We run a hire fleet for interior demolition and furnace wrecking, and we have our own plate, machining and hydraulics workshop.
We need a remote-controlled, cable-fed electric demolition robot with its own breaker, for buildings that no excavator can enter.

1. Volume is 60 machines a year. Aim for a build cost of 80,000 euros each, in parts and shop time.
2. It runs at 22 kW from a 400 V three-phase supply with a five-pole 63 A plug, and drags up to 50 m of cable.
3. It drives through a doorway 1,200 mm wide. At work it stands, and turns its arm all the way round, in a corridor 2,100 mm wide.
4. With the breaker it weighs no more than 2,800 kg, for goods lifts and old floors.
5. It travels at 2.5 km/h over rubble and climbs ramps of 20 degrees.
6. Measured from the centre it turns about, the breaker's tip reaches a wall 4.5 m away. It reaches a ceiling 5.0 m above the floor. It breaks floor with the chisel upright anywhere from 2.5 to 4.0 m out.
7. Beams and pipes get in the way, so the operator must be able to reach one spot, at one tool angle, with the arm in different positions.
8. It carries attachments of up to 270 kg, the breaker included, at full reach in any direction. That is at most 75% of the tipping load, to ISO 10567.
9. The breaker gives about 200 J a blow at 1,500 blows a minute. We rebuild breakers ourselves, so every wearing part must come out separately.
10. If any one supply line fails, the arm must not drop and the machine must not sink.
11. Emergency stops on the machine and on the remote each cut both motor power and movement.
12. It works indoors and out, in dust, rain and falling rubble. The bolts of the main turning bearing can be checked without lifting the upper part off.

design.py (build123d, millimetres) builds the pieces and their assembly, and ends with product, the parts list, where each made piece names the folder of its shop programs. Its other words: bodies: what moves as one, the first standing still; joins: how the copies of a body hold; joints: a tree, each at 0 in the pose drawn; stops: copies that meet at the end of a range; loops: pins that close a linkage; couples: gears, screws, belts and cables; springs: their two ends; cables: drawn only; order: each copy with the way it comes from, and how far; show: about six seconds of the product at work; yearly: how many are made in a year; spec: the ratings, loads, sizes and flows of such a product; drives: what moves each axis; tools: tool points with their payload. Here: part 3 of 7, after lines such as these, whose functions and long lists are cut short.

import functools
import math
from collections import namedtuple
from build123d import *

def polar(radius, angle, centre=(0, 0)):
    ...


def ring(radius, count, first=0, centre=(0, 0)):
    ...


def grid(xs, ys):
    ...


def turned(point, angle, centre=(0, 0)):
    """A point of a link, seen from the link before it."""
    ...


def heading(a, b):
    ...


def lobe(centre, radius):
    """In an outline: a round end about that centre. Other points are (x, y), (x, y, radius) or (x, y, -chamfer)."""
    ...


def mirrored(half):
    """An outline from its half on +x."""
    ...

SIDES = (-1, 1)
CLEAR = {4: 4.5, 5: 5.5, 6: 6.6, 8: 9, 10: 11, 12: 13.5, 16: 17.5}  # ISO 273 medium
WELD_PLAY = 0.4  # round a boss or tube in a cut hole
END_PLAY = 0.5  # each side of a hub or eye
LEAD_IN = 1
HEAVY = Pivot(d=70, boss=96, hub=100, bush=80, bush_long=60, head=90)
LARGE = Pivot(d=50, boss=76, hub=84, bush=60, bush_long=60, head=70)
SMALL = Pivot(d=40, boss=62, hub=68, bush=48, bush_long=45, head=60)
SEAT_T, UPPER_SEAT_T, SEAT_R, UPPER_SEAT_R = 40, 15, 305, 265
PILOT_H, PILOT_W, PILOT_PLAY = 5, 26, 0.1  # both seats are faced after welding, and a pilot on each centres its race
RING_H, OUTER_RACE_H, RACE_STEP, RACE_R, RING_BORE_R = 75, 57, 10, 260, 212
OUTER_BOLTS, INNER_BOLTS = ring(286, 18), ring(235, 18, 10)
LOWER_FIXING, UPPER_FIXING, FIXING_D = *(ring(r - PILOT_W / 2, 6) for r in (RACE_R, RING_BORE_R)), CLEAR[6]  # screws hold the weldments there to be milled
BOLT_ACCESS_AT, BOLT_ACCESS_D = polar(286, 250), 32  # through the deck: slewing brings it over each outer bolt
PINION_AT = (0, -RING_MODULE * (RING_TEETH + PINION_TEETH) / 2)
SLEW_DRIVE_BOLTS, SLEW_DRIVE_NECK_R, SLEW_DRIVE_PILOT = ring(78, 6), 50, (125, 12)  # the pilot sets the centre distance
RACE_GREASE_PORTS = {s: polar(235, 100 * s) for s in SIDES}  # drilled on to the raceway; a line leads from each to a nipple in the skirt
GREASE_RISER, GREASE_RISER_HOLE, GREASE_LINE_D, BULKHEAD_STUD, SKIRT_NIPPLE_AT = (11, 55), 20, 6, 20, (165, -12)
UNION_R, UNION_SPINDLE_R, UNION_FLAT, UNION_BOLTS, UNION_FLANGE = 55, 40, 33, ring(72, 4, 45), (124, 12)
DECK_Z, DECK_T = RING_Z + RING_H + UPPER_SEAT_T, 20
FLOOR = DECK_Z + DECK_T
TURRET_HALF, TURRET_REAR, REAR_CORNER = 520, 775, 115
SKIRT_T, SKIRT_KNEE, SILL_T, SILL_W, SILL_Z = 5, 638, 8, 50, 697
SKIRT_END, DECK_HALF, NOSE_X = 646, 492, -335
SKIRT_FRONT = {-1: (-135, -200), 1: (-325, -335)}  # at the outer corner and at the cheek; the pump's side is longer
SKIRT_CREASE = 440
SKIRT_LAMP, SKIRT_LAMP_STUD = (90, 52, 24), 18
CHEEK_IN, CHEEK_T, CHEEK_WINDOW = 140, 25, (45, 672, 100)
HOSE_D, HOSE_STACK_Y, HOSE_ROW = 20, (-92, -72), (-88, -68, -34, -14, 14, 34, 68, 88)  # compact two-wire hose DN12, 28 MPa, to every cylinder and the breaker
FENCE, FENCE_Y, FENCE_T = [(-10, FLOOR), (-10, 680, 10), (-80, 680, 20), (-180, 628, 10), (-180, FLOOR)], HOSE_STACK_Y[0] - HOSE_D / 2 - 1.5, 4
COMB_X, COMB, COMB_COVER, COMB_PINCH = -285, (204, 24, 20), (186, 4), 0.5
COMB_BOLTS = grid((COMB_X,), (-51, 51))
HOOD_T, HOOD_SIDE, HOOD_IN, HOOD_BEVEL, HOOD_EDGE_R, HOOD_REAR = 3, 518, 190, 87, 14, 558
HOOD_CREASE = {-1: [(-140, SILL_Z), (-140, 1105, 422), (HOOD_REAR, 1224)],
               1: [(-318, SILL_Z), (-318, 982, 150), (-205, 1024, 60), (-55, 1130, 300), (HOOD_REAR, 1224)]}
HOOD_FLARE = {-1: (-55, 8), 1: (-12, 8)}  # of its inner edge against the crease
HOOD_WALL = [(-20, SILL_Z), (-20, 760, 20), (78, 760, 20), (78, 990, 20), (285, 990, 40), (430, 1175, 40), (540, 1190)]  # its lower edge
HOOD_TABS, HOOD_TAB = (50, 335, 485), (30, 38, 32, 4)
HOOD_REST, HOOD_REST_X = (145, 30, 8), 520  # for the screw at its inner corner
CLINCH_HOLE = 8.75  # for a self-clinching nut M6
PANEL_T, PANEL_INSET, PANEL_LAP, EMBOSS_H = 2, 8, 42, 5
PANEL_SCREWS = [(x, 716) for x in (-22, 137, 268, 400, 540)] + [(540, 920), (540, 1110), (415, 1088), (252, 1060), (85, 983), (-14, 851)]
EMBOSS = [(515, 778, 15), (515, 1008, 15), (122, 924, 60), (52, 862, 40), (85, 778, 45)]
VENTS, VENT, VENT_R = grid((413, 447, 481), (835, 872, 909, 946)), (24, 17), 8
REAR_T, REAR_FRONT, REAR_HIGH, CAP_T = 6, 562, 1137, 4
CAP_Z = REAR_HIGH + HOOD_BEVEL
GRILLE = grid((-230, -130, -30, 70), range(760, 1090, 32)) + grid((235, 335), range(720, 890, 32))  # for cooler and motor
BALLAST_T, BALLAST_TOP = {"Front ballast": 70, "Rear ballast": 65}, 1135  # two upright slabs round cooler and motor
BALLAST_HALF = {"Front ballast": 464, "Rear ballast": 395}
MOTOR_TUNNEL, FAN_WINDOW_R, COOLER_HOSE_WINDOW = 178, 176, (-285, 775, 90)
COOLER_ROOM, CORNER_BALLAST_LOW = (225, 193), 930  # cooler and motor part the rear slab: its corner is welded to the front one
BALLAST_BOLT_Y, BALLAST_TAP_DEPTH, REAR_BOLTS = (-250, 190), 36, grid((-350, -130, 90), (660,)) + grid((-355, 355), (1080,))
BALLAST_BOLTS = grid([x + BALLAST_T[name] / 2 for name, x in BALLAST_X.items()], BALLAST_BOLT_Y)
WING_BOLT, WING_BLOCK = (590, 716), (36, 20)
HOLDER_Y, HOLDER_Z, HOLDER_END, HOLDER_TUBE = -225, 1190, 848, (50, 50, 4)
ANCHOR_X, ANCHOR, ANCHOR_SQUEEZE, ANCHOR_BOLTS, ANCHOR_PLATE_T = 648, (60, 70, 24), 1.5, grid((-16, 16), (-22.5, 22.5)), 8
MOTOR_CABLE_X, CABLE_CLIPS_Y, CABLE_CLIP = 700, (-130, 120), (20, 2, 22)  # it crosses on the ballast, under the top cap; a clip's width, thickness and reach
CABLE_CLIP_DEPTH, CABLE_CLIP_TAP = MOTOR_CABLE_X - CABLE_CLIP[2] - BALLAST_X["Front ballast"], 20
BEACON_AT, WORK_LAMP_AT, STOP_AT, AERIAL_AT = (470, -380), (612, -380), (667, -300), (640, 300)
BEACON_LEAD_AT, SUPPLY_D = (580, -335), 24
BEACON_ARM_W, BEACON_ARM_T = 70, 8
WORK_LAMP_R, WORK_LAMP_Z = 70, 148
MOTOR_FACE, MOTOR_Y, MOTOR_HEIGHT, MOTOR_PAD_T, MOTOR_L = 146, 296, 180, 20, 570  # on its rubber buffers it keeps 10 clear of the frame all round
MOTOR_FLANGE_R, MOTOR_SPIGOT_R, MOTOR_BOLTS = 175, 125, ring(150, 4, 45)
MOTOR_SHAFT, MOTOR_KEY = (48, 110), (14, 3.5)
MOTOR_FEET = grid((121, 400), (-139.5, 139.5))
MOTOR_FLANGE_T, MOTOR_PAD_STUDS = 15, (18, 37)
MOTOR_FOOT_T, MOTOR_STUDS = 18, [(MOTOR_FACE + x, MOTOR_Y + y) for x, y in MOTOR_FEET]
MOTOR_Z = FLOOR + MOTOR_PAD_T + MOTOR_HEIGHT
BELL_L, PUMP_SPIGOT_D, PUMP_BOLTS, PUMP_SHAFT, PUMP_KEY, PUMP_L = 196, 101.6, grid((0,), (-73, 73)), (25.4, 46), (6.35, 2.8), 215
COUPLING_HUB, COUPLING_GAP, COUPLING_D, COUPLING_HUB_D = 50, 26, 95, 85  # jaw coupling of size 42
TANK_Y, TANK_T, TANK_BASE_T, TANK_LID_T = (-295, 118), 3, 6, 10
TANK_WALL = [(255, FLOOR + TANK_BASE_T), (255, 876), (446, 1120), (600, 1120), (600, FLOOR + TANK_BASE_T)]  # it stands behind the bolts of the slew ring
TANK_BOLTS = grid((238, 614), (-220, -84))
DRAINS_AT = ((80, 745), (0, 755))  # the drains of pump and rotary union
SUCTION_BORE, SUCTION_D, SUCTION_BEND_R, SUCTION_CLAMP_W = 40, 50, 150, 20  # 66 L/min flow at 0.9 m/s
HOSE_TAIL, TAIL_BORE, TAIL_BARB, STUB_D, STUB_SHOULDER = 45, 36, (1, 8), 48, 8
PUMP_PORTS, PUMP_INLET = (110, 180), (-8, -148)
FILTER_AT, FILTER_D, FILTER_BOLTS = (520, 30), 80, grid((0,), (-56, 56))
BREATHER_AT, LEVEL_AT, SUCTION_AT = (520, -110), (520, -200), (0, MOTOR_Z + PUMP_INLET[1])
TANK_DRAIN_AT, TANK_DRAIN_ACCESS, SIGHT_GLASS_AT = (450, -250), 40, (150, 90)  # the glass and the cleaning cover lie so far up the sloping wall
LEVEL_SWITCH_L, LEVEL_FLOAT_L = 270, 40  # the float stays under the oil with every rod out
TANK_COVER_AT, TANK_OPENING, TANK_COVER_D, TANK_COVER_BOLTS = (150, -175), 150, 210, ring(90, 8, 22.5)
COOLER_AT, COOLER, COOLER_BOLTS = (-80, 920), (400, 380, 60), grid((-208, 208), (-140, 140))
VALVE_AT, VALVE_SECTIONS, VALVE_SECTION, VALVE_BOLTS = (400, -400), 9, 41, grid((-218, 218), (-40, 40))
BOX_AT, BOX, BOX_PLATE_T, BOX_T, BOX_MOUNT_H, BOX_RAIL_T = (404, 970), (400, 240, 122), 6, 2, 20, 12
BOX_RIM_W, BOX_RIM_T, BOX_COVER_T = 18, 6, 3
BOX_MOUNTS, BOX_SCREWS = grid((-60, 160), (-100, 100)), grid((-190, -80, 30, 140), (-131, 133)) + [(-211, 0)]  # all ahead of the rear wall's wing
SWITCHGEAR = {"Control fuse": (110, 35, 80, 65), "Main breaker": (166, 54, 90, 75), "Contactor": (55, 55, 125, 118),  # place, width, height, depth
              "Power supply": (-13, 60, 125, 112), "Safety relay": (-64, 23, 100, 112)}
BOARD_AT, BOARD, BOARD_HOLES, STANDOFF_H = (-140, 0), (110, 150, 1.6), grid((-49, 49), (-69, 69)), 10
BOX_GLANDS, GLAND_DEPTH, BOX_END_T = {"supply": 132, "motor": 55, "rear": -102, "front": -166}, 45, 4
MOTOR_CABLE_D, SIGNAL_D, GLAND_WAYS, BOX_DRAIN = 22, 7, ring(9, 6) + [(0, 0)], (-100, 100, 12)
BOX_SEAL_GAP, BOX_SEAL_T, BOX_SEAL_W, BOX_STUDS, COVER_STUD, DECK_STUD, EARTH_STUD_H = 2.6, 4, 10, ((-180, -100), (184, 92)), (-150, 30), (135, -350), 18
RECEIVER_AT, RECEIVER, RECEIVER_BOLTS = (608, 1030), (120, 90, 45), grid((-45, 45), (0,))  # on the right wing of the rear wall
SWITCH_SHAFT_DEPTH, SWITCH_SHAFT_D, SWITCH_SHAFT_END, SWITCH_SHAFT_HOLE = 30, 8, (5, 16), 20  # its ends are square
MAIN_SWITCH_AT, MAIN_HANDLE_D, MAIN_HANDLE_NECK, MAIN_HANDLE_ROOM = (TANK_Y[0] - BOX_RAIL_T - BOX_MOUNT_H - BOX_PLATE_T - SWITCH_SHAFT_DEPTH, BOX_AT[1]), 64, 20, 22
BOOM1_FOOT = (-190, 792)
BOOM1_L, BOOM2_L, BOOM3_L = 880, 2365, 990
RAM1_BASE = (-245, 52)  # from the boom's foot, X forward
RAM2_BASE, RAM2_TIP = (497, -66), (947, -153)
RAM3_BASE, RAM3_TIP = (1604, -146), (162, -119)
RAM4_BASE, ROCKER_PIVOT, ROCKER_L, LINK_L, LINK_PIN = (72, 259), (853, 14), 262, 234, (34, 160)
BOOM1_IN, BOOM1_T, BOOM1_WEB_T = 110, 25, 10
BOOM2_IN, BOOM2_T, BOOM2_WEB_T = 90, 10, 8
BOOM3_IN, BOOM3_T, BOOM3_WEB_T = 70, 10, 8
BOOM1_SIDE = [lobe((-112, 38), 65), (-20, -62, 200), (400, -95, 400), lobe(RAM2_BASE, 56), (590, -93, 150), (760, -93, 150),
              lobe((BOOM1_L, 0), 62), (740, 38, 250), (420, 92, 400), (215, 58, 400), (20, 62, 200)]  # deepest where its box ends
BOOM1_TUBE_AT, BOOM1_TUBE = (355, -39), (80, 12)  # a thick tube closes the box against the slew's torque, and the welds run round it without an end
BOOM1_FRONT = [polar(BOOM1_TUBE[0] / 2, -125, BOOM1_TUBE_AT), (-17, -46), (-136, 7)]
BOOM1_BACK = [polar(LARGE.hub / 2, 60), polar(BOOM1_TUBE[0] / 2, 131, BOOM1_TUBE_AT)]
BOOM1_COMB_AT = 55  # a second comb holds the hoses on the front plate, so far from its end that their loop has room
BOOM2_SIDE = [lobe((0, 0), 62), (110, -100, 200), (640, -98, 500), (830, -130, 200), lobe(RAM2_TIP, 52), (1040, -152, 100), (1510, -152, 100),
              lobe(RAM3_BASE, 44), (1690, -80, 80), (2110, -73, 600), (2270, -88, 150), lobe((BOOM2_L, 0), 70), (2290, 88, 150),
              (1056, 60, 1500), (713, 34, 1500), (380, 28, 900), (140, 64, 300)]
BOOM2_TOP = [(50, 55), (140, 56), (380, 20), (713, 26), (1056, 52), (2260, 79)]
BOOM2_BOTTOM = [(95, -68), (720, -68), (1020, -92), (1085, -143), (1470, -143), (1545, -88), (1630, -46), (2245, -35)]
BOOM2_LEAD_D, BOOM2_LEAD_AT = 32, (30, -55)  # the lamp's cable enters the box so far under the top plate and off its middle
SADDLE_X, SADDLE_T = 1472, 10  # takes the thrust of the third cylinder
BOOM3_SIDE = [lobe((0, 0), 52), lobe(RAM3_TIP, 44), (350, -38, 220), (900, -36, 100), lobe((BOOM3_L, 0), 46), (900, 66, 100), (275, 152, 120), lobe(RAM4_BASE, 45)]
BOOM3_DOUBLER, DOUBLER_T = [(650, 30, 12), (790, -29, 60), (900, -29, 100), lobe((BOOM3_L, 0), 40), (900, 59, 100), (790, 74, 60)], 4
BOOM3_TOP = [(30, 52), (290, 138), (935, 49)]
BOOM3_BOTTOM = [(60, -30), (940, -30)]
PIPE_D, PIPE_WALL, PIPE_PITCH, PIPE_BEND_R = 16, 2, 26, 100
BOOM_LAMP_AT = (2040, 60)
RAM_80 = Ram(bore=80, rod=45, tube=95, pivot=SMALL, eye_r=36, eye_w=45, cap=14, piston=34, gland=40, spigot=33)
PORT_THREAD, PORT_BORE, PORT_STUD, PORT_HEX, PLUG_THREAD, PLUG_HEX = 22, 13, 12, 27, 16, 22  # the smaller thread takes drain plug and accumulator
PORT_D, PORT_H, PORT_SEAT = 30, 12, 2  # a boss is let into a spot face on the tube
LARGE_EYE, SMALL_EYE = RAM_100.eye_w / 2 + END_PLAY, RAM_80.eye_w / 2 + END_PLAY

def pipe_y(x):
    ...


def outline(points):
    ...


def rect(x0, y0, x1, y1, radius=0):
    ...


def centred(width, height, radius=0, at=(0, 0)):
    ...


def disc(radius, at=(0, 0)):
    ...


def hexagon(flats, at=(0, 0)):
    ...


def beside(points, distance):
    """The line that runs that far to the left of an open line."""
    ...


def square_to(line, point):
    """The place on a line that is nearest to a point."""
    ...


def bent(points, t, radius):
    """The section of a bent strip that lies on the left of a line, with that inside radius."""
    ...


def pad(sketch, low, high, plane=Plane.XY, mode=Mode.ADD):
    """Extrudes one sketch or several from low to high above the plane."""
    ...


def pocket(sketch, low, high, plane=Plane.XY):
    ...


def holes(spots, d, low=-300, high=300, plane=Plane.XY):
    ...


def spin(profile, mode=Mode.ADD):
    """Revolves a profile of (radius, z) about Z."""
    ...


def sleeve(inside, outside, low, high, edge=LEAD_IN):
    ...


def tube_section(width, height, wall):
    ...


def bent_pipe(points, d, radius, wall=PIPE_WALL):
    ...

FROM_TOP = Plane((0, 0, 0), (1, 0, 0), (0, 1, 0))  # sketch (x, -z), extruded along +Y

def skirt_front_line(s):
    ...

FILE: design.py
def rear_line():
    corner = TURRET_REAR - REAR_CORNER
    half = [(REAR_FRONT, -TURRET_HALF), (corner, -TURRET_HALF), (TURRET_REAR, REAR_CORNER - TURRET_HALF)]
    return half + [(x, -y) for x, y in reversed(half)]


def make_deck():
    corner, cheek = TURRET_REAR - REAR_CORNER + TURRET_HALF - DECK_HALF, CHEEK_IN + CHEEK_T + 10
    edge = [(NOSE_X, -cheek, 20), (SKIRT_FRONT[-1][1] - 8, -cheek - 5, 10), (SKIRT_FRONT[-1][0] - 6, -SKIRT_CREASE), (SKIRT_FRONT[-1][0] - 6, -DECK_HALF, 10),
            (corner, -DECK_HALF, 20), (TURRET_REAR, REAR_CORNER - TURRET_HALF, 20), (TURRET_REAR, TURRET_HALF - REAR_CORNER, 20), (corner, DECK_HALF, 20), (NOSE_X - 4, DECK_HALF, 10)]
    with BuildPart() as deck:
        pad(outline(edge), 0, DECK_T)
        holes([(0, 0)], 2 * UNION_R + 1)
        holes([PINION_AT], SLEW_DRIVE_PILOT[0])
        holes([BOLT_ACCESS_AT], BOLT_ACCESS_D)
        holes([TANK_DRAIN_AT], TANK_DRAIN_ACCESS)
        holes(BALLAST_BOLTS, CLEAR[16])
        holes(INNER_BOLTS, 28)
        holes(RACE_GREASE_PORTS.values(), GREASE_RISER_HOLE)
        holes(UPPER_FIXING, FIXING_D)
        holes(MOTOR_STUDS + [turned(p, 0, PINION_AT) for p in SLEW_DRIVE_BOLTS], 12)
        holes(TANK_BOLTS + UNION_BOLTS + COMB_BOLTS + [turned(p, 0, VALVE_AT) for p in VALVE_BOLTS], 8)
    return deck.part


def upper_seat_outline():
    return disc(UPPER_SEAT_R) - disc(RING_BORE_R - PILOT_W)


def make_upper_ring_seat():
    pilot = RING_BORE_R - PILOT_PLAY / 2
    with BuildPart() as seat:
        pad(upper_seat_outline(), 0, UPPER_SEAT_T)
        spin([(RING_BORE_R - PILOT_W, -PILOT_H), (pilot, -PILOT_H, -LEAD_IN), (pilot, 0), (RING_BORE_R - PILOT_W, 0)])
        holes([*INNER_BOLTS, *RACE_GREASE_PORTS.values()], CLEAR[16])
        holes(UPPER_FIXING, FIXING_D)
    return seat.part


RAM1_BASE_AT = (BOOM1_FOOT[0] - RAM1_BASE[0], BOOM1_FOOT[1] + RAM1_BASE[1])


def make_cheek():
    with BuildPart() as cheek:
        pad(outline([(NOSE_X + 8, FLOOR), (175, FLOOR), (175, 620, 15), (113, 670, 60), lobe(RAM1_BASE_AT, 62), (-75, 850, 120),
                     lobe(BOOM1_FOOT, 80), (-228, 697, 14), (-305, 668, 70)]), 0, CHEEK_T)
        holes([BOOM1_FOOT], LARGE.boss + WELD_PLAY)
        holes([RAM1_BASE_AT], HEAVY.boss + WELD_PLAY)
        holes([CHEEK_WINDOW[:2]], CHEEK_WINDOW[2])
    return cheek.part


def make_hose_fence():
    with BuildPart() as fence:
        pad(outline(FENCE), 0, FENCE_T)
    return fence.part


def make_hose_comb():
    length, height, t = COMB
    with BuildPart() as comb:
        pad(outline(mirrored([(length / 2, 0), (length / 2, height, 8)])), -t / 2, t / 2)
        for y in HOSE_ROW[::2]:  # the hoses lie in pairs
            pocket(centred(2 * HOSE_D, 2 * (HOSE_D - COMB_PINCH), HOSE_D / 2, (y + HOSE_D / 2, 0)), -t, t)
        pocket(centred(HOSE_D, 2 * (SIGNAL_D - COMB_PINCH)), -t, t)  # the middle tooth ends on the lamp's cable
        holes([(y, 0) for _, y in COMB_BOLTS], CLEAR[8], 0, height, FROM_TOP)
    return comb.part


def make_comb_cover():
    length, t = COMB_COVER
    with BuildPart() as cover:
        pad(centred(COMB[2], length, 4), 0, t)
        holes([(0, y) for _, y in COMB_BOLTS], CLEAR[8])
    return cover.part


SKIRT_FOOT = (TURRET_HALF - SKIRT_KNEE + FLOOR, FLOOR)


def make_skirt(s):
    section = [(s * SKIRT_FOOT[0], FLOOR), (s * TURRET_HALF, SKIRT_KNEE), (s * TURRET_HALF, SILL_Z - SILL_T)]
    with BuildPart() as skirt:
        pad(bent(section[::s], SKIRT_T, 10), SKIRT_FRONT[s][0] + SKIRT_T, SKIRT_END, Plane.YZ)
    return skirt.part


def skirt_lamp_place(s):
    _, a, b = skirt_front_line(s)
    facing = heading(a, b) + s * -90
    return Location(Plane((*polar(72, heading(a, b), a), (FLOOR + SILL_Z) / 2 + 4), (*polar(1, heading(a, b)), 0), (*polar(1, facing), 0)))


def skirt_nipple_spot(s):
    """Seen from the lamp beside it."""
    return SKIRT_NIPPLE_AT[0], s * SKIRT_NIPPLE_AT[1]


def make_skirt_front(s):
    outer, crease, inner = skirt_front_line(s)
    end = polar(1.5, heading(inner, crease), inner)  # a weld gap at the cheek
    with BuildPart() as front:
        pad(bent([outer, crease, end][::s], SKIRT_T, 10), FLOOR, SILL_Z - SILL_T)
        pocket(outline([(s * SKIRT_FOOT[0], FLOOR), (s * TURRET_HALF, SKIRT_KNEE), (s * TURRET_HALF, FLOOR)]), -400, 0, Plane.YZ)
        holes([(0, 0), skirt_nipple_spot(s)], CLEAR[8], -SKIRT_T, 0, Plane(skirt_lamp_place(s)))
        holes([(28, 0)], 10, -SKIRT_T, 0, Plane(skirt_lamp_place(s)))
    return front.part


def make_sill(s):
    outer, crease, inner = skirt_front_line(s)
    nose = HOOD_CREASE[s][0][0] + HOOD_BEVEL + 20
    with BuildPart() as sill:
        pad(outline([(*outer, 8), crease, inner, (inner[0] + SILL_W, inner[1]), (crease[0] + SILL_W, s * (SKIRT_CREASE - 10), 20),
                     (nose, s * (TURRET_HALF - SILL_W), 20), (SKIRT_END, s * (TURRET_HALF - SILL_W)), (SKIRT_END, outer[1])]), 0, SILL_T)
        holes([(x, s * HOOD_SCREW_Y) for x in HOOD_TABS], 8)
    return sill.part


def make_skirt_lamp():
    width, height, depth = SKIRT_LAMP
    with BuildPart() as lamp:
        pad(centred(width, height, 8), 0, depth)
        holes(grid((-28, 0, 28), (-12, 12)), 19, depth - 5, depth)
        pad(disc(4), -SKIRT_LAMP_STUD, 0)
    return lamp.part

def ballast_outline(name):
    half = BALLAST_HALF[name]
    slab = rect(-half, FLOOR, half, BALLAST_TOP, 8) - disc(MOTOR_TUNNEL, (MOTOR_Y, MOTOR_Z)) - centred(80, 256, at=(half, MOTOR_Z))
    if name == "Front ballast":
        return slab - disc(FAN_WINDOW_R, COOLER_AT) - disc(COOLER_HOSE_WINDOW[2] / 2, COOLER_HOSE_WINDOW[:2])
    handle = outline([lobe(MAIN_SWITCH_AT, MAIN_HANDLE_ROOM), lobe((-half, MAIN_SWITCH_AT[1]), MAIN_HANDLE_ROOM)])
    return slab - rect(COOLER_AT[0] - COOLER_ROOM[0], COOLER_AT[1] - COOLER_ROOM[1], TURRET_HALF, CAP_Z, 6) - handle


def make_ballast(name):
    t = BALLAST_T[name]
    with BuildPart() as ballast:
        pad(ballast_outline(name), 0, t)
        holes([(y, -t / 2) for y in BALLAST_BOLT_Y], 16, FLOOR, FLOOR + BALLAST_TAP_DEPTH, FROM_TOP)
        if name == "Front ballast":
            holes(REAR_BOLTS, 12, t - BALLAST_TAP_DEPTH, t)
            holes([MAIN_SWITCH_AT], SWITCH_SHAFT_HOLE)
            holes([(y, -CABLE_CLIP_DEPTH) for y in CABLE_CLIPS_Y], 8, BALLAST_TOP - CABLE_CLIP_TAP, BALLAST_TOP, FROM_TOP)
        else:
            holes(REAR_BOLTS[:-1], CLEAR[12])
    return ballast.part


def corner_ballast_outline():
    return rect(COOLER_AT[0] + COOLER_ROOM[0], CORNER_BALLAST_LOW, BALLAST_HALF["Rear ballast"], BALLAST_TOP, 8) - disc(MOTOR_TUNNEL, (MOTOR_Y, MOTOR_Z))


def make_corner_ballast():
    with BuildPart() as ballast:
        pad(corner_ballast_outline(), 0, BALLAST_T["Rear ballast"])
        holes(REAR_BOLTS[-1:], CLEAR[12])
    return ballast.part


def make_wing_block():
    width, t = WING_BLOCK
    with BuildPart() as block:
        pad(centred(width, 2 * (WING_BOLT[1] - SILL_Z)), 0, t)
        holes([(0, 0)], 10)
    return block.part


def make_rear_wall():
    with BuildPart() as wall:
        pad(bent(rear_line(), REAR_T, 14), FLOOR, REAR_HIGH)
        pocket(rect(0, FLOOR, SKIRT_END + 2, SILL_Z), -TURRET_HALF, TURRET_HALF, Plane.XZ)
        pocket([centred(86, 18, 8, spot) for spot in GRILLE], TURRET_REAR - REAR_T, TURRET_REAR, Plane.YZ)
        for spots, d in ((REAR_BOLTS, CLEAR[12]), ([MAIN_SWITCH_AT], 22.5), ([turned(p, 0, COOLER_AT) for p in COOLER_BOLTS], CLEAR[8])):
            holes(spots, d, TURRET_REAR - REAR_T, TURRET_REAR, Plane.YZ)
        holes([WING_BOLT], CLEAR[10], -TURRET_HALF, TURRET_HALF, Plane.XZ)
        holes([turned(p, 90, RECEIVER_AT) for p in RECEIVER_BOLTS], CLEAR[6], -TURRET_HALF, 0, Plane.XZ)
    return wall.part


def make_top_cap():
    radius, fall, gap = 8, math.radians(45), 0.5
    back = (radius + CAP_T) * math.tan(fall / 2)
    top, reach = beside(rear_line(), HOOD_BEVEL + back), HOOD_BEVEL / math.cos(fall) - CAP_T
    notch = [(REAR_FRONT, HOOD_IN), (REAR_FRONT + 45, HOOD_IN - 30, 20), (REAR_FRONT + 45, 30 - HOOD_IN, 20), (REAR_FRONT, -HOOD_IN)]
    mitre = lambda run: (back + run * math.cos(fall) - CAP_T * math.sin(fall)) * math.tan(math.radians(22.5)) - gap
    with BuildPart() as cap:
        pad(outline(top + notch), CAP_Z - CAP_T, CAP_Z)
        for k, (a, b) in enumerate(zip(top, top[1:])):  # a flap down to each face of the rear wall; the mitres are welded shut
            along, out, length = Vector(*polar(1, heading(a, b))), Vector(*polar(1, heading(a, b) - 90)), math.dist(a, b)
            ends = (k > 0, k < len(top) - 2)
            root = Plane((*a, CAP_Z - CAP_T - radius), out, -along)
            knee = (disc(radius + CAP_T) - disc(radius)) & outline([(0, 0), polar(30, 45), (0, 30)])
            pad(knee, 2 * ends[1] - length, -2 * ends[0], root)
            flap = Plane(Vector(*a, CAP_Z) + out * back, along, out * math.sin(fall) + Vector(0, 0, math.cos(fall)))
            edge = [(-back, -2), (-back - 3, -2), (-back - 3, mitre(back + 3)), (-reach, mitre(reach))]
            sides = [[(spread, y) for y, spread in edge] if end else [(0, -back), (0, -reach)] for end in ends]
            pad(outline([(-x, y) for x, y in sides[0]] + [(length + x, y) for x, y in reversed(sides[1])]), -CAP_T, 0, flap)
            if k == 2:
                pocket(centred(38, 54, 15, (HOLDER_Y - a[1], (HOLDER_Z - CAP_Z) / math.sin(fall) + 1)), -CAP_T, 0, flap)
        holes([STOP_AT], 22.5, REAR_HIGH + 40, CAP_Z)
        holes([(ANCHOR_X + x, HOLDER_Y + y) for x, y in ANCHOR_BOLTS], CLEAR[8], REAR_HIGH + 40, CAP_Z)
        holes([WORK_LAMP_AT, AERIAL_AT, BEACON_LEAD_AT], CLEAR[12], REAR_HIGH + 40, CAP_Z)
    return cap.part


def make_cable_holder():
    start = TURRET_REAR - (HOLDER_Z - REAR_HIGH)
    with BuildPart() as holder:
        pad(tube_section(*HOLDER_TUBE), -HOLDER_TUBE[1], HOLDER_END - start, Plane.YZ)
        pocket(outline([(-60, 60), (60, -60), (-60, -60)]), -60, 60, Plane.XZ)
    return holder.part


def make_cable_grip():
    inside = HOLDER_TUBE[0] - 2 * HOLDER_TUBE[2]
    with BuildPart() as grip:
        pad(centred(inside + 1.2, inside + 1.2, HOLDER_TUBE[2]), -25, 0)
        pad(centred(*HOLDER_TUBE[:2], 8), 0, 6)
        holes([(0, 0)], SUPPLY_D - 0.5)
    return grip.part


def make_cable_clamp():
    length, width, height = ANCHOR
    with BuildPart() as half:
        pad(centred(length, width, 3), 0, height)
        holes([(0, 0)], SUPPLY_D - ANCHOR_SQUEEZE, plane=Plane.YZ)
        holes(ANCHOR_BOLTS, CLEAR[8])
    return half.part


def make_anchor_plate(t, bolt_hole):
    """The pad over the cable clamp, or the tapped plate under it."""
    with BuildPart() as plate:
        pad(centred(*ANCHOR[:2], 4), 0, t)
        holes(ANCHOR_BOLTS, bolt_hole)
    return plate.part


def make_cable_clip():
    (width, t, reach), r = CABLE_CLIP, MOTOR_CABLE_D / 2
    with BuildPart() as clip:
        pad(disc(r + t, (reach, r + t)) + rect(-width / 2, 0, reach, t) - disc(r - 0.2, (reach, r + t)), -width / 2, width / 2, Plane.XZ)
        holes([(0, 0)], CLEAR[8])
    return clip.part


def make_grommet():
    with BuildPart() as grommet:
        pad(disc(CLEAR[12] / 2 + 0.2), -CAP_T, 0)
        pad(disc(8.5), 0, 3)
        holes([(0, 0)], 7)
    return grommet.part


def make_beacon_arm():
    length, half = WORK_LAMP_AT[0] - BEACON_AT[0] - 24, BEACON_ARM_W / 2
    with BuildPart() as arm:
        pad(outline([lobe((0, 0), half + 8), (length, -half), (length, half)]), 0, BEACON_ARM_T)
        holes([(0, 0)], 8)
    return arm.part


def make_beacon():
    with BuildPart() as beacon:
        spin([(0, -BEACON_ARM_T), (4, -BEACON_ARM_T), (4, 0), (42, 0), (42, 14), (39, 14), (37, 62, 10), (0, 62)])
    return beacon.part


def make_work_lamp():
    with BuildPart() as lamp:
        pad(disc(6), -20, 0)
        pad(disc(13), 0, WORK_LAMP_Z - WORK_LAMP_R + 12)
        bowl = outline([(0, -45), (30, -45, 20), (WORK_LAMP_R, 5, 20), (WORK_LAMP_R, 28, 3), (WORK_LAMP_R - 7, 28), (WORK_LAMP_R - 7, 25), (0, 33)])
        revolve(Plane((0, 0, WORK_LAMP_Z), (1, 0, 0), (0, 0, -1)) * bowl, Axis((0, 0, WORK_LAMP_Z), (0, 1, 0)))
    return lamp.part


def make_stop_button():
    with BuildPart() as button:
        spin([(0, -45), (11, -45), (11, 0), (15, 0), (15, 10), (9, 10), (9, 32), (20, 32), (20, 66, 8), (0, 66)])
    return button.part


def make_stop_nut():
    with BuildPart() as nut:
        sleeve(22, 30, 0, 8)
    return nut.part


SWITCH_SHAFT_X = (BOX_AT[0] + SWITCHGEAR["Main breaker"][0] + SWITCHGEAR["Main breaker"][1] / 2, TURRET_REAR - MAIN_HANDLE_NECK)


def make_switch_shaft():
    (square, end), length = SWITCH_SHAFT_END, SWITCH_SHAFT_X[1] - SWITCH_SHAFT_X[0]
    with BuildPart() as shaft:
        pad(centred(square, square), -end, length + end)
        pad(disc(SWITCH_SHAFT_D / 2), 0, length - end)
    return shaft.part


def make_shaft_grommet():
    with BuildPart() as grommet:
        pad(disc(CLEAR[12] / 2 + 0.2), -BOX_T - 2, 0)
        pad(disc(9), 0, 5)
        holes([(0, 0)], SWITCH_SHAFT_D - 0.6)
    return grommet.part


def make_main_switch_handle():
    square, end = SWITCH_SHAFT_END
    with BuildPart() as handle:
        spin([(0, -MAIN_HANDLE_NECK), (11, -MAIN_HANDLE_NECK), (11, 0), (MAIN_HANDLE_D / 2, 0), (MAIN_HANDLE_D / 2, 10, 3), (0, 10)])
        pad(centred(14, MAIN_HANDLE_D - 10, 5), 10, 26)
        pocket(centred(square, square), -MAIN_HANDLE_NECK, end - MAIN_HANDLE_NECK)  # its coupling floats, as the box moves on its mounts
    return handle.part


def make_aerial():
    with BuildPart() as aerial:
        spin([(0, -20), (6, -20), (6, 0), (14, 0), (14, 12), (6, 20), (4, 80, 3), (0, 80)])
    return aerial.part


# ================================================================ hoods: drawn as the near one, X along the turret, Y up, Z outward
def hood_section(s, inset, shift=(0, 0)):
    """The hood's side view, inset from its crease, run on past the bottom and the rear."""
    line = beside(HOOD_CREASE[s], -inset)
    line = [(p[0] + shift[0], p[1] + shift[1], *p[2:]) for p in line[:-1]] + line[-1:]
    low, high = SILL_Z - 60, HOOD_REAR + 80
    return [(line[0][0], low), *line[1:-1], (high, line[-1][1] + (high - line[-1][0]) * math.tan(math.radians(heading(*line[-2:])))), (high, low)]


@functools.cache
def hood_form(s, skin):
    """The solid whose face lies that far under the hood's skin."""
    bevel = HOOD_BEVEL + skin * (math.sqrt(2) - 1)
    crease, inner = HOOD_SIDE - bevel, HOOD_IN - 20
    flare = [v * (crease - inner) / (crease - HOOD_IN) for v in HOOD_FLARE[s]]
    with BuildPart() as form:
        loft([Plane.XY.offset(HOOD_SIDE - skin) * outline(hood_section(s, bevel)), Plane.XY.offset(crease) * outline(hood_section(s, skin)),
              Plane.XY.offset(inner) * outline(hood_section(s, skin, flare))], ruled=True)
        creases = [e for e in form.edges() if abs((e @ 0).Z - (e @ 1).Z) < 0.01 and (e @ 0).Z > inner + 1
                   and (e @ 0.5).Y > SILL_Z - 59 and (e @ 0.5).X < HOOD_REAR + 79]
        fillet(creases, HOOD_EDGE_R - skin)
    return form.part


def panel_edge(s, inset):
    line = beside(HOOD_CREASE[s], -HOOD_BEVEL - inset)
    line = [(*p[:2], max(p[2], 20)) if len(p) > 2 else p for p in line]
    rear, low, slope = HOOD_REAR - inset + PANEL_INSET - 2, SILL_Z + inset - PANEL_INSET + 2, math.tan(math.radians(heading(*line[-2:])))
    return [(line[0][0], low, 6), *line[1:-1], (rear, line[-1][1] + (rear - line[-1][0]) * slope, 6), (rear, low, 6)]


def make_hood(s):
    with BuildPart() as hood:
        add(hood_form(s, 0))
        add(hood_form(s, HOOD_T), mode=Mode.SUBTRACT)
        pad(rect(-600, SILL_Z + END_PLAY, HOOD_REAR, 1400), HOOD_IN, 600, mode=Mode.INTERSECT)
        pocket(outline(panel_edge(-1, PANEL_LAP)), HOOD_SIDE - 6, HOOD_SIDE + 1)
        holes(PANEL_SCREWS, CLINCH_HOLE, HOOD_SIDE - 6, HOOD_SIDE + 1)
        if s > 0:
            mirror(about=Plane.XY, mode=Mode.REPLACE)
    return hood.part


def make_hood_wall(s):
    """The hood's inner side, toward the boom."""
    with BuildPart() as wall:
        pad(outline(hood_section(s, 0, HOOD_FLARE[s])) & outline([(-600, SILL_Z), *HOOD_WALL, (HOOD_WALL[-1][0], 1400), (-600, 1400)]), 0, HOOD_T)
    return wall.part


@functools.cache
def emboss_form(skin):
    top = EMBOSS[-1:] + EMBOSS + EMBOSS[:1]
    with BuildPart() as form:
        pad(rect(-200, 600, 700, 1300), -40, PANEL_T - skin)
        loft([Plane.XY.offset(z - skin) * outline(beside(top, d + skin * math.tan(math.atan(EMBOSS_H / 10) / 2))[1:-1]) for z, d in ((PANEL_T, -10), (PANEL_T + EMBOSS_H, 0))], ruled=True)
        for z, radius in ((PANEL_T + EMBOSS_H, 6 + PANEL_T - skin), (PANEL_T, 6 + skin)):
            fillet([e for e in form.edges() if abs((e @ 0).Z - z + skin) + abs((e @ 1).Z - z + skin) < 0.01 and 0 < (e @ 0.5).X < 600 and 650 < (e @ 0.5).Y < 1200], radius)
    return form.part


def make_side_panel(s):
    with BuildPart() as panel:
        add(emboss_form(0))
        add(emboss_form(PANEL_T), mode=Mode.SUBTRACT)
        pad(outline(panel_edge(-1, PANEL_INSET)), -1, 20, mode=Mode.INTERSECT)
        holes(PANEL_SCREWS, CLEAR[6])
        pocket([centred(VENT[1], VENT[0], VENT_R, spot) for spot in VENTS], 0, 20)
        if s > 0:
            mirror(about=Plane.XY, mode=Mode.REPLACE)
    return panel.part


HOOD_SCREW_Y = HOOD_SIDE - HOOD_T - HOOD_TAB[1] + 11


def make_hood_tab():
    width, foot, height, t = HOOD_TAB
    with BuildPart() as tab:
        pad(bent([(-foot, 0), (0, 0), (0, height)], t, 8), -width / 2, width / 2, Plane.YZ)
        holes([(0, 11 - foot)], CLEAR[8])
    return tab.part


HOOD_REST_Y = HOOD_IN - HOOD_T - HOOD_TAB[1] + 11


def make_hood_rest():
    length, width, t = HOOD_REST
    with BuildPart() as rest:
        pad(rect(-width / 2, -width / 2, length - width / 2, width / 2, 5), 0, t)
        holes([(0, 0)], 8)
    return rest.part


def make_clinch_nut():
    with BuildPart() as nut:
        pad(disc(8.7 / 2), -0.9, 0)
        pad(disc(5.5), 0, 4)
        holes([(0, 0)], 6)
    return nut.part


# ================================================================ power pack: Z along the shaft toward the pump, Y up
def keyed(d, key):
    return disc(d / 2) + rect(-key[0] / 2, 0, key[0] / 2, d / 2 + key[1])


def make_motor():
    shaft = MOTOR_SHAFT[0] / 2 + 0.05
    with BuildPart() as motor:
        spin([(shaft, 5), (MOTOR_SPIGOT_R, 5, -1), (MOTOR_SPIGOT_R, 0), (MOTOR_FLANGE_R, 0), (MOTOR_FLANGE_R, -MOTOR_FLANGE_T), (120, -MOTOR_FLANGE_T), (120, -60), (150, -70), (150, -440),
              (165, -440), (165, -MOTOR_L, 35), (0, -MOTOR_L), (0, -430.1), (shaft, -430.1)])
        pad([Rot(0, 0, a) * rect(145, -3, 165, 3) for a in range(-30, 211, 15)], -430, -85)  # ribs
        pad([rect(s * 95, -MOTOR_HEIGHT, s * 158, MOTOR_FOOT_T - MOTOR_HEIGHT) + rect(s * 95, -MOTOR_HEIGHT, s * 118, -90) for s in SIDES], -430, -91)
        pad(rect(-85, 140, 85, 245, 8), -250, -95)  # terminal box
        holes(MOTOR_BOLTS, 18.5, -MOTOR_FLANGE_T, 0)
        holes([(y, x) for x, y in MOTOR_FEET], CLEAR[12], -MOTOR_HEIGHT, MOTOR_FOOT_T - MOTOR_HEIGHT, FROM_TOP)
    return motor.part


def make_motor_shaft():
    with BuildPart() as shaft:
        pad(disc(MOTOR_SHAFT[0] / 2), -430, MOTOR_SHAFT[1])
        pad(keyed(MOTOR_SHAFT[0], MOTOR_KEY), 15, MOTOR_SHAFT[1])
    return shaft.part


def make_motor_pad():
    with BuildPart() as block:
        pad(disc(25), 0, MOTOR_PAD_T)
        pad(disc(6), -MOTOR_PAD_STUDS[0], MOTOR_PAD_T + MOTOR_PAD_STUDS[1])
    return block.part


def make_coupling():
    first, second = MOTOR_SHAFT[1], MOTOR_SHAFT[1] + COUPLING_GAP
    start, end, hub, jaws = first - COUPLING_HUB, second + COUPLING_HUB, COUPLING_HUB_D / 2, COUPLING_D / 2
    with BuildPart() as coupling:
        spin([(0, start), (hub, start, -1), (hub, first - 20), (jaws, first - 20), (jaws, second + 20), (hub, second + 20), (hub, end, -1), (0, end)])
        pocket(keyed(MOTOR_SHAFT[0], MOTOR_KEY), start, first)
        pocket(keyed(PUMP_SHAFT[0], PUMP_KEY), BELL_L - PUMP_SHAFT[1], end)
    return coupling.part


def make_bell_housing():
    with BuildPart() as bell:
        spin([(MOTOR_SPIGOT_R + 0.05, 0), (MOTOR_FLANGE_R, 0), (MOTOR_FLANGE_R, 16), (130, 16), (92, 60), (88, BELL_L), (PUMP_SPIGOT_D / 2 + 0.05, BELL_L),
              (PUMP_SPIGOT_D / 2 + 0.05, BELL_L - 22), (80, BELL_L - 22), (83, 56), (MOTOR_SPIGOT_R + 0.05, 8)])
        holes(MOTOR_BOLTS, CLEAR[16], 0, 16)
        holes(PUMP_BOLTS, 12, BELL_L - 22, BELL_L)
    return bell.part


def hose_tail(start):
    """The outside of a tail for the suction hose, with a barb at its end."""
    r, end, (barb, length) = SUCTION_BORE / 2, start + HOSE_TAIL, TAIL_BARB
    return [(r, start), (r, end - length), (r + barb, end - length), (r + barb, end - length + 2), (r - barb, end), (TAIL_BORE / 2, end)]


def make_pump():
    with BuildPart() as pump:
        pad(disc(PUMP_SPIGOT_D / 2), -9, 0)
        pad(outline([lobe(PUMP_BOLTS[0], 15), lobe((0, 0), 60), lobe(PUMP_BOLTS[1], 15), lobe((0, 0), 60)]), 0, 14)
        pad(disc(58), 14, 60)
        pad(centred(140, 135, 30), 60, PUMP_L)
        pad(rect(-45, 60, 45, 105, 5), 95, 190)  # load-sensing and power regulator
        pad(rect(-40, -176, 66, -40, 10), *PUMP_PORTS)  # suction and pressure flanges
        tail = Plane((*PUMP_INLET, PUMP_PORTS[0]), (1, 0, 0), (0, 1, 0))
        revolve(tail * outline([(TAIL_BORE / 2, 0), *hose_tail(0)]), Axis(tail.origin, (0, 0, 1)))
        holes([(0, 0)], PUMP_SHAFT[0] + 0.1, -9, 100.1)
        holes(PUMP_BOLTS, CLEAR[12], 0, 14)
    return pump.part


def make_pump_shaft():
    with BuildPart() as shaft:
        pad(disc(PUMP_SHAFT[0] / 2), -PUMP_SHAFT[1], 100)
        pad(keyed(PUMP_SHAFT[0], PUMP_KEY), -PUMP_SHAFT[1], -13)
    return shaft.part


def tank_slope(up, y):
    rise = heading(*TANK_WALL[1:3])
    (x, z), (ax, az) = polar(up, rise, TANK_WALL[1]), polar(1, rise)
    return Location(Plane((x, y, z), (ax, 0, az), (-az, 0, ax)))


def make_tank_base():
    with BuildPart() as base:
        pad(rect(TANK_WALL[0][0] - 8, TANK_Y[0] - 8, TANK_WALL[-1][0] + 8, TANK_Y[1] + 8, 5), 0, TANK_BASE_T)
        pad([centred(28, 30, 8, spot) for spot in TANK_BOLTS] + [rect(TANK_BOLTS[0][0], y - 15, TANK_BOLTS[-1][0], y + 15) for _, y in TANK_BOLTS[:2]], 0, TANK_BASE_T)
        holes(TANK_BOLTS, CLEAR[8])
        holes([TANK_DRAIN_AT], PLUG_THREAD)
    return base.part


def make_tank_wall():
    with BuildPart() as wall:
        pad(bent([(TANK_WALL[3][0] - TANK_T, TANK_WALL[3][1]), *TANK_WALL[2::-1]], TANK_T, 6), -TANK_Y[1] + TANK_T, -TANK_Y[0] - TANK_T, Plane.XZ)
        pocket(rect(FILTER_AT[0] - 46, LEVEL_AT[1] - 60, FILTER_AT[0] + 46, FILTER_AT[1] + 66, 15), TANK_WALL[2][1] - TANK_T, TANK_WALL[2][1])
        holes([SUCTION_AT], STUB_D + WELD_PLAY, TANK_WALL[0][0], TANK_WALL[0][0] + TANK_T, Plane.YZ)
        holes(DRAINS_AT, PORT_D + WELD_PLAY, TANK_WALL[0][0], TANK_WALL[0][0] + TANK_T, Plane.YZ)
        for spot, d in ((TANK_COVER_AT, TANK_OPENING), (SIGHT_GLASS_AT, PORT_D + WELD_PLAY)):
            holes([(0, 0)], d, -TANK_T, 0, Plane(tank_slope(*spot)))
    return wall.part


def make_tank_ring(t, bolt_hole, opening=True):
    """Flange, gasket or cover of the cleaning opening."""
    with BuildPart() as plate:
        pad(disc(TANK_COVER_D / 2), 0, t)
        holes(TANK_COVER_BOLTS, bolt_hole)
        if opening:
            holes([(0, 0)], TANK_OPENING)
    return plate.part


def make_port_plug(d, flats, window=0):
    with BuildPart() as plug:
        pad(disc(d / 2), -PORT_STUD, 0)
        pad(hexagon(flats), 0, 8)
        if window:
            holes([(0, 0)], window, 7, 8)
    return plug.part


def make_tank_back():
    with BuildPart() as back:
        pad(rect(TANK_Y[0] + TANK_T, TANK_WALL[4][1], TANK_Y[1] - TANK_T, TANK_WALL[3][1]), 0, TANK_T)
    return back.part


def make_tank_side():
    with BuildPart() as side:
        pad(outline([TANK_WALL[0], *((*p, 6 + TANK_T) for p in TANK_WALL[1:3]), *TANK_WALL[3:]]), 0, TANK_T)
    return side.part


def make_tank_lid():
    with BuildPart() as lid:
        pad(rect(FILTER_AT[0] - 62, TANK_Y[0] + 8, FILTER_AT[0] + 62, TANK_Y[1] - 10, 10), 0, TANK_LID_T)
        holes([FILTER_AT], FILTER_D + 1)
        holes([turned(p, 0, FILTER_AT) for p in FILTER_BOLTS], 8)
        holes([BREATHER_AT, LEVEL_AT], 20)
    return lid.part


def make_suction_stub():
    with BuildPart() as stub:
        spin([(TAIL_BORE / 2, -10, -3), (STUB_D / 2, -10, -LEAD_IN), (STUB_D / 2, STUB_SHOULDER), *hose_tail(STUB_SHOULDER)])
    return stub.part


PUMP_PORT_X = MOTOR_FACE - BELL_L - PUMP_PORTS[0]
SUCTION_RUN = [*grid((PUMP_PORT_X, CHEEK_WINDOW[0]), (MOTOR_Y - PUMP_INLET[0],)), *grid((CHEEK_WINDOW[0], TANK_WALL[0][0] - STUB_SHOULDER), SUCTION_AT[:1])]


def make_suction_hose():
    with BuildPart() as hose:
        bent_pipe(SUCTION_RUN, SUCTION_D, SUCTION_BEND_R, (SUCTION_D - SUCTION_BORE) / 2)
    return hose.part


def make_suction_clamp():
    inside, half = SUCTION_D / 2 - 0.6, SUCTION_CLAMP_W / 2
    with BuildPart() as clamp:
        pad(disc(inside + 0.8), -half, half)
        pad(rect(-10, 0, 10, inside + 11, 2), -half, half)
        pad(outline(ring(4.6, 6, 0, (inside + 6, 0))), 10, 17, Plane.YZ)
        holes([(0, 0)], 2 * inside)
    return clamp.part


def make_return_filter():
    with BuildPart() as unit:
        pad(disc(FILTER_D / 2), -250, 0)
        pad(outline([lobe(FILTER_BOLTS[0], 12), lobe((0, 0), 48), lobe(FILTER_BOLTS[1], 12), lobe((0, 0), 48)]), 0, 10)
        spin([(0, 10), (42, 10), (42, 45, 8), (0, 45)])
        holes(FILTER_BOLTS, CLEAR[8], 0, 10)
    return unit.part


def make_breather():
    with BuildPart() as cap:
        spin([(0, -10), (10, -10), (10, 0), (16, 0), (16, 12), (28, 12), (28, 40, 6), (0, 40)])
    return cap.part


def make_level_switch():
    stem = LEVEL_SWITCH_L - LEVEL_FLOAT_L
    with BuildPart() as switch:
        spin([(0, -LEVEL_SWITCH_L), (8, -LEVEL_SWITCH_L), (8, -stem), (4, -stem), (4, -10), (10, -10), (10, 0), (16, 0), (16, 35, -2), (0, 35)])
    return switch.part


def make_cooler():
    width, height, depth = COOLER
    with BuildPart() as cooler:
        pad(centred(width + 44, height - 40, 5), 0, 14)
        pad(centred(width, height, 5), 0, depth)
        pad(disc(170) - disc(160), depth, depth + 60)  # fan ring
        pad(disc(55), depth, depth + 75)
        pad([Rot(0, 0, a) * Pos(108, 0) * centred(108, 50, 12) for a in range(0, 360, 60)], depth + 20, depth + 26)
        holes(COOLER_BOLTS, 8, 0, 14)
    return cooler.part


def valve_section_x(k):
    return (k - (VALVE_SECTIONS - 1) / 2) * VALVE_SECTION


def make_valve_bank():
    half = VALVE_SECTIONS * VALVE_SECTION / 2
    with BuildPart() as bank:
        pad(centred(2 * half + 90, 110, 6), 0, 14)
        pad(centred(2 * half + 40, 120, 4), 14, 120)
        pad([centred(VALVE_SECTION - 4, 50, 5, (valve_section_x(k), -30)) for k in range(VALVE_SECTIONS)], 120, 205)  # CAN actuators
        pad([hexagon(PORT_HEX, (valve_section_x(k), y)) for k in range(VALVE_SECTIONS) for y in (14, 44)], 120, 134)  # ports A and B
        holes(VALVE_BOLTS, CLEAR[8], 0, 14)
    return bank.part


# ================================================================ electric box: X along the turret, Y up, Z outward
def make_box_rail():
    with BuildPart() as rail:
        pad(centred(30, BOX[1], 4), 0, BOX_RAIL_T)
        holes([(0, y) for _, y in BOX_MOUNTS[:2]], 8)
    return rail.part


def make_box_mount():
    with BuildPart() as mount:
        pad(disc(13), 0, BOX_MOUNT_H)
        pad(disc(4), -10, 0)
        holes([(0, 0)], 8, BOX_MOUNT_H - 12, BOX_MOUNT_H)
    return mount.part


def switchgear_screws(name):
    x, _, height, _ = SWITCHGEAR[name]
    return [(x, s * (height / 2 + 8)) for s in SIDES]


def box_outline(more, radius=0):
    """That far outside the box's walls."""
    half = BOX[0] / 2 + BOX_T + more
    return rect(-half, -BOX[1] / 2 - BOX_T - more, half, BOX[1] / 2 + BOX_END_T + more, radius)


def make_box_plate():
    with BuildPart() as plate:
        pad(box_outline(5, 5), 0, BOX_PLATE_T)
        holes(BOX_MOUNTS, CLEAR[8])
        holes([p for name in SWITCHGEAR for p in switchgear_screws(name)] + [turned(p, 0, BOARD_AT) for p in BOARD_HOLES], 4)
    return plate.part


def make_box_wall():
    half, high, (x, z, d) = BOX[0] / 2, BOX[1] / 2, BOX_DRAIN
    with BuildPart() as wall:
        pad(bent([(half, high), (half, -high), (-half, -high), (-half, high)], BOX_T, 2), 0, BOX[2])
        holes([(x, -z)], d, -BOX[1], 0, FROM_TOP)
        holes([(0, SWITCH_SHAFT_DEPTH)], CLEAR[12], 0, BOX[0], Plane.YZ)
    return wall.part


def make_box_rim():
    with BuildPart() as rim:
        pad(box_outline(BOX_RIM_W, 12) - box_outline(WELD_PLAY / 2), 0, BOX_RIM_T)
        holes(BOX_SCREWS, 6)
    return rim.part


def make_box_cover():
    with BuildPart() as cover:
        pad(box_outline(BOX_RIM_W, 12), 0, BOX_COVER_T)
        holes(BOX_SCREWS, CLEAR[6])
    return cover.part


def make_box_seal():
    with BuildPart() as seal:
        pad(box_outline(0) - box_outline(-BOX_SEAL_W), -BOX_SEAL_T, 0)  # with the cover on the rim, the walls' edges squeeze it by a third
    return seal.part


def make_box_drain():
    with BuildPart() as drain:
        pad(disc(BOX_DRAIN[2] / 2 + 0.2), -BOX_T, 0)
        pad(disc(BOX_DRAIN[2] / 2 + 3), 0, 5)
    return drain.part


def make_earth_stud():
    with BuildPart() as stud:
        spin([(0, 0), (7, 0), (7, 3), (3, 3), (3, EARTH_STUD_H), (0, EARTH_STUD_H)])
        pad(outline(ring(5.8, 6)), 7, 12)
    return stud.part


def make_box_top():
    with BuildPart() as top:
        pad(rect(-BOX[0] / 2 - BOX_T, 0, BOX[0] / 2 + BOX_T, BOX[2]), 0, BOX_END_T)
        holes([(x, GLAND_DEPTH) for x in BOX_GLANDS.values()], 40.5)
    return top.part


def make_cable_gland(d, ways=((0, 0),)):
    with BuildPart() as gland:
        pad(disc(20), -13, 0)
        pad(outline(ring(26, 6)), 0, 8)
        pad(disc(22), 8, 24)
        holes(ways, d)
    return gland.part


def make_gland_nut():
    with BuildPart() as nut:
        pad(outline(ring(28, 6)) - disc(20), 0, 7)
    return nut.part


def make_switchgear(name):
    _, width, height, depth = SWITCHGEAR[name]
    with BuildPart() as unit:
        pad(centred(width - 6, height + 28, 2), 0, 4)
        pad(centred(width, height, 2), 0, depth - 20)
        pad(centred(width, height - 40, 2), depth - 20, depth)
        holes([(0, y) for _, y in switchgear_screws(name)], CLEAR[4], 0, 4)
        if name == "Main breaker":
            square, end = SWITCH_SHAFT_END
            pocket(centred(square, square, at=(0, SWITCH_SHAFT_DEPTH)), width / 2 - end, width / 2, Plane.YZ)
    return unit.part


def make_standoff():
    with BuildPart() as standoff:
        pad(outline(ring(4, 6)), 0, STANDOFF_H)
        pad(disc(2), -BOX_PLATE_T, 0)
        holes([(0, 0)], 4, STANDOFF_H - 8, STANDOFF_H)
    return standoff.part


def make_controller_board():
    with BuildPart() as board:
        pad(centred(*BOARD[:2]), 0, BOARD[2])
        holes(BOARD_HOLES, 4.3)
    return board.part


def make_receiver():
    with BuildPart() as receiver:
        pad(centred(*RECEIVER[:2], 8), 0, RECEIVER[2])
        holes(RECEIVER_BOLTS, 6, 0, 12)
    return receiver.part


def make_supply_plug():
    with BuildPart() as plug:
        spin([(0, -36), (41, -36, -2), (41, 20), (34, 24), (30, 100), (19, 150), (0, 150)])
    return plug.part


def make_supply_socket():
    with BuildPart() as socket:
        spin([(0, -150), (19, -150), (30, -100), (34, -36), (0, -36)])
    return socket.part

# ================================================================ booms
def boom_side(edge, t, bosses, hubs):
    """A side plate, with a hole for each of its bosses and hubs."""
    pad(outline(edge), 0, t)
    for spot, size in bosses:
        holes([spot], size.boss + WELD_PLAY)
    for spot, size in hubs:
        holes([spot], size.hub + WELD_PLAY)


def make_boom_1_side():
    with BuildPart() as side:
        boom_side(BOOM1_SIDE, BOOM1_T, [((BOOM1_L, 0), HEAVY), (RAM2_BASE, LARGE)], [((0, 0), LARGE)])
    return side.part


BOOM1_COMB = Pos(*BOOM1_FRONT[0]) * Rot(0, 0, heading(*BOOM1_FRONT[:2])) * Pos(BOOM1_COMB_AT, BOOM1_WEB_T) * Rot(-90, 0, 0)  # X toward the foot, Z off the plate


def make_boom_1_front():
    with BuildPart() as plate:
        pad(bent(BOOM1_FRONT, BOOM1_WEB_T, 25), -BOOM1_IN, BOOM1_IN)
        holes([(0, y) for _, y in COMB_BOLTS], 8, -BOOM1_WEB_T, 0, Plane(BOOM1_COMB))
    return plate.part

def make_boom_1_back():
    with BuildPart() as plate:
        pad(rect(0, -BOOM1_IN, math.dist(*BOOM1_BACK), BOOM1_IN), 0, BOOM1_WEB_T)
    return plate.part


def make_boom_1_tube():
    d, wall = BOOM1_TUBE
    with BuildPart() as tube:
        pad(disc(d / 2) - disc(d / 2 - wall), -BOOM1_IN, BOOM1_IN)
    return tube.part


def clamp_place(x):
    slope = heading((x, pipe_y(x)), (x + 1, pipe_y(x + 1)))
    return Pos(x, pipe_y(x) - PIPE_PITCH) * Rot(0, 0, slope + 90)


def make_boom_2_side():
    with BuildPart() as side:
        boom_side(BOOM2_SIDE, BOOM2_T, [(RAM2_TIP, LARGE), (RAM3_BASE, SMALL), ((BOOM2_L, 0), SMALL)], [((0, 0), HEAVY)])
    return side.part


def make_boom_2_top():
    with BuildPart() as plate:
        pad(bent(BOOM2_TOP[::-1], BOOM2_WEB_T, 20), -BOOM2_IN, BOOM2_IN)
        holes([(0, 0)], 8, -BOOM2_WEB_T, 0, Plane(boom_lamp_place()))
    return plate.part


def boom_lamp_place():
    slope = heading(*BOOM2_TOP[-2:])
    spot = polar(BOOM_LAMP_AT[0] - BOOM2_TOP[-2][0], slope, BOOM2_TOP[-2])
    return Location(Plane((*spot, -BOOM_LAMP_AT[1]), (*polar(1, slope), 0), (*polar(1, slope + 90), 0)))


def make_boom_lamp():
    with BuildPart() as lamp:
        pad(disc(4), -BOOM2_WEB_T, 0)
        pad(disc(9), 0, 22)
        pad(centred(34, 50, 12), 22, 70)
    return lamp.part


BOOM2_CEILING = beside(BOOM2_TOP, -BOOM2_WEB_T)
BOOM2_TROUGH = [square_to(BOOM2_CEILING[:2], BOOM2_BOTTOM[0]), *BOOM2_BOTTOM,
                square_to(BOOM2_CEILING[-2:], BOOM2_BOTTOM[-1])]  # both ends are bent up to the top plate, and close the box against the slew's torque


def boom_lead_place():
    return strip_between(BOOM2_TROUGH[:2]) * OVER * Pos(*BOOM2_LEAD_AT)


def make_boom_2_bottom():
    with BuildPart() as plate:
        pad(bent(BOOM2_TROUGH, BOOM2_WEB_T, 20), -BOOM2_IN, BOOM2_IN)
        holes([(0, 0)], BOOM2_LEAD_D, -BOOM2_WEB_T, 0, Plane(boom_lead_place()))
    return plate.part


def make_boom_grommet():
    with BuildPart() as grommet:
        pad(disc(BOOM2_LEAD_D / 2 + 0.2), -BOOM2_WEB_T - 2, 0)
        pad(disc(BOOM2_LEAD_D / 2 + 3), 0, 3)
        holes([(0, 0)], SIGNAL_D)
    return grommet.part


def make_saddle():
    length, notch = RAM3_BASE[0] - SMALL.boss / 2 - SADDLE_X, RAM_80.eye_r - SMALL.boss / 2 + 5
    with BuildPart() as saddle:
        pad(rect(0, -BOOM2_IN, length, BOOM2_IN), -SADDLE_T / 2, SADDLE_T / 2)
        pocket(centred(2 * notch, 2 * SMALL_EYE + 4, 5, (length, 0)), -SADDLE_T, SADDLE_T)
    return saddle.part


def make_boom_3_side():
    with BuildPart() as side:
        boom_side(BOOM3_SIDE, BOOM3_T, [(RAM3_TIP, SMALL), (RAM4_BASE, SMALL)], [(spot, SMALL) for spot in ((0, 0), ROCKER_PIVOT, (BOOM3_L, 0))])
    return side.part


def make_boom_3_doubler():
    with BuildPart() as doubler:
        boom_side(BOOM3_DOUBLER, DOUBLER_T, [], [(spot, SMALL) for spot in (ROCKER_PIVOT, (BOOM3_L, 0))])
    return doubler.part


def make_boom_3_top():
    with BuildPart() as plate:
        pad(bent(BOOM3_TOP[::-1], BOOM3_WEB_T, 20), -BOOM3_IN, BOOM3_IN)
    return plate.part


def make_boom_3_bottom():
    with BuildPart() as plate:
        pad(rect(0, -BOOM3_IN, math.dist(*BOOM3_BOTTOM), BOOM3_IN), 0, BOOM3_WEB_T)
        holes([(ROCKER_PIVOT[0] - BOOM3_BOTTOM[0][0], 0)], 24)  # for the grease gun
    return plate.part
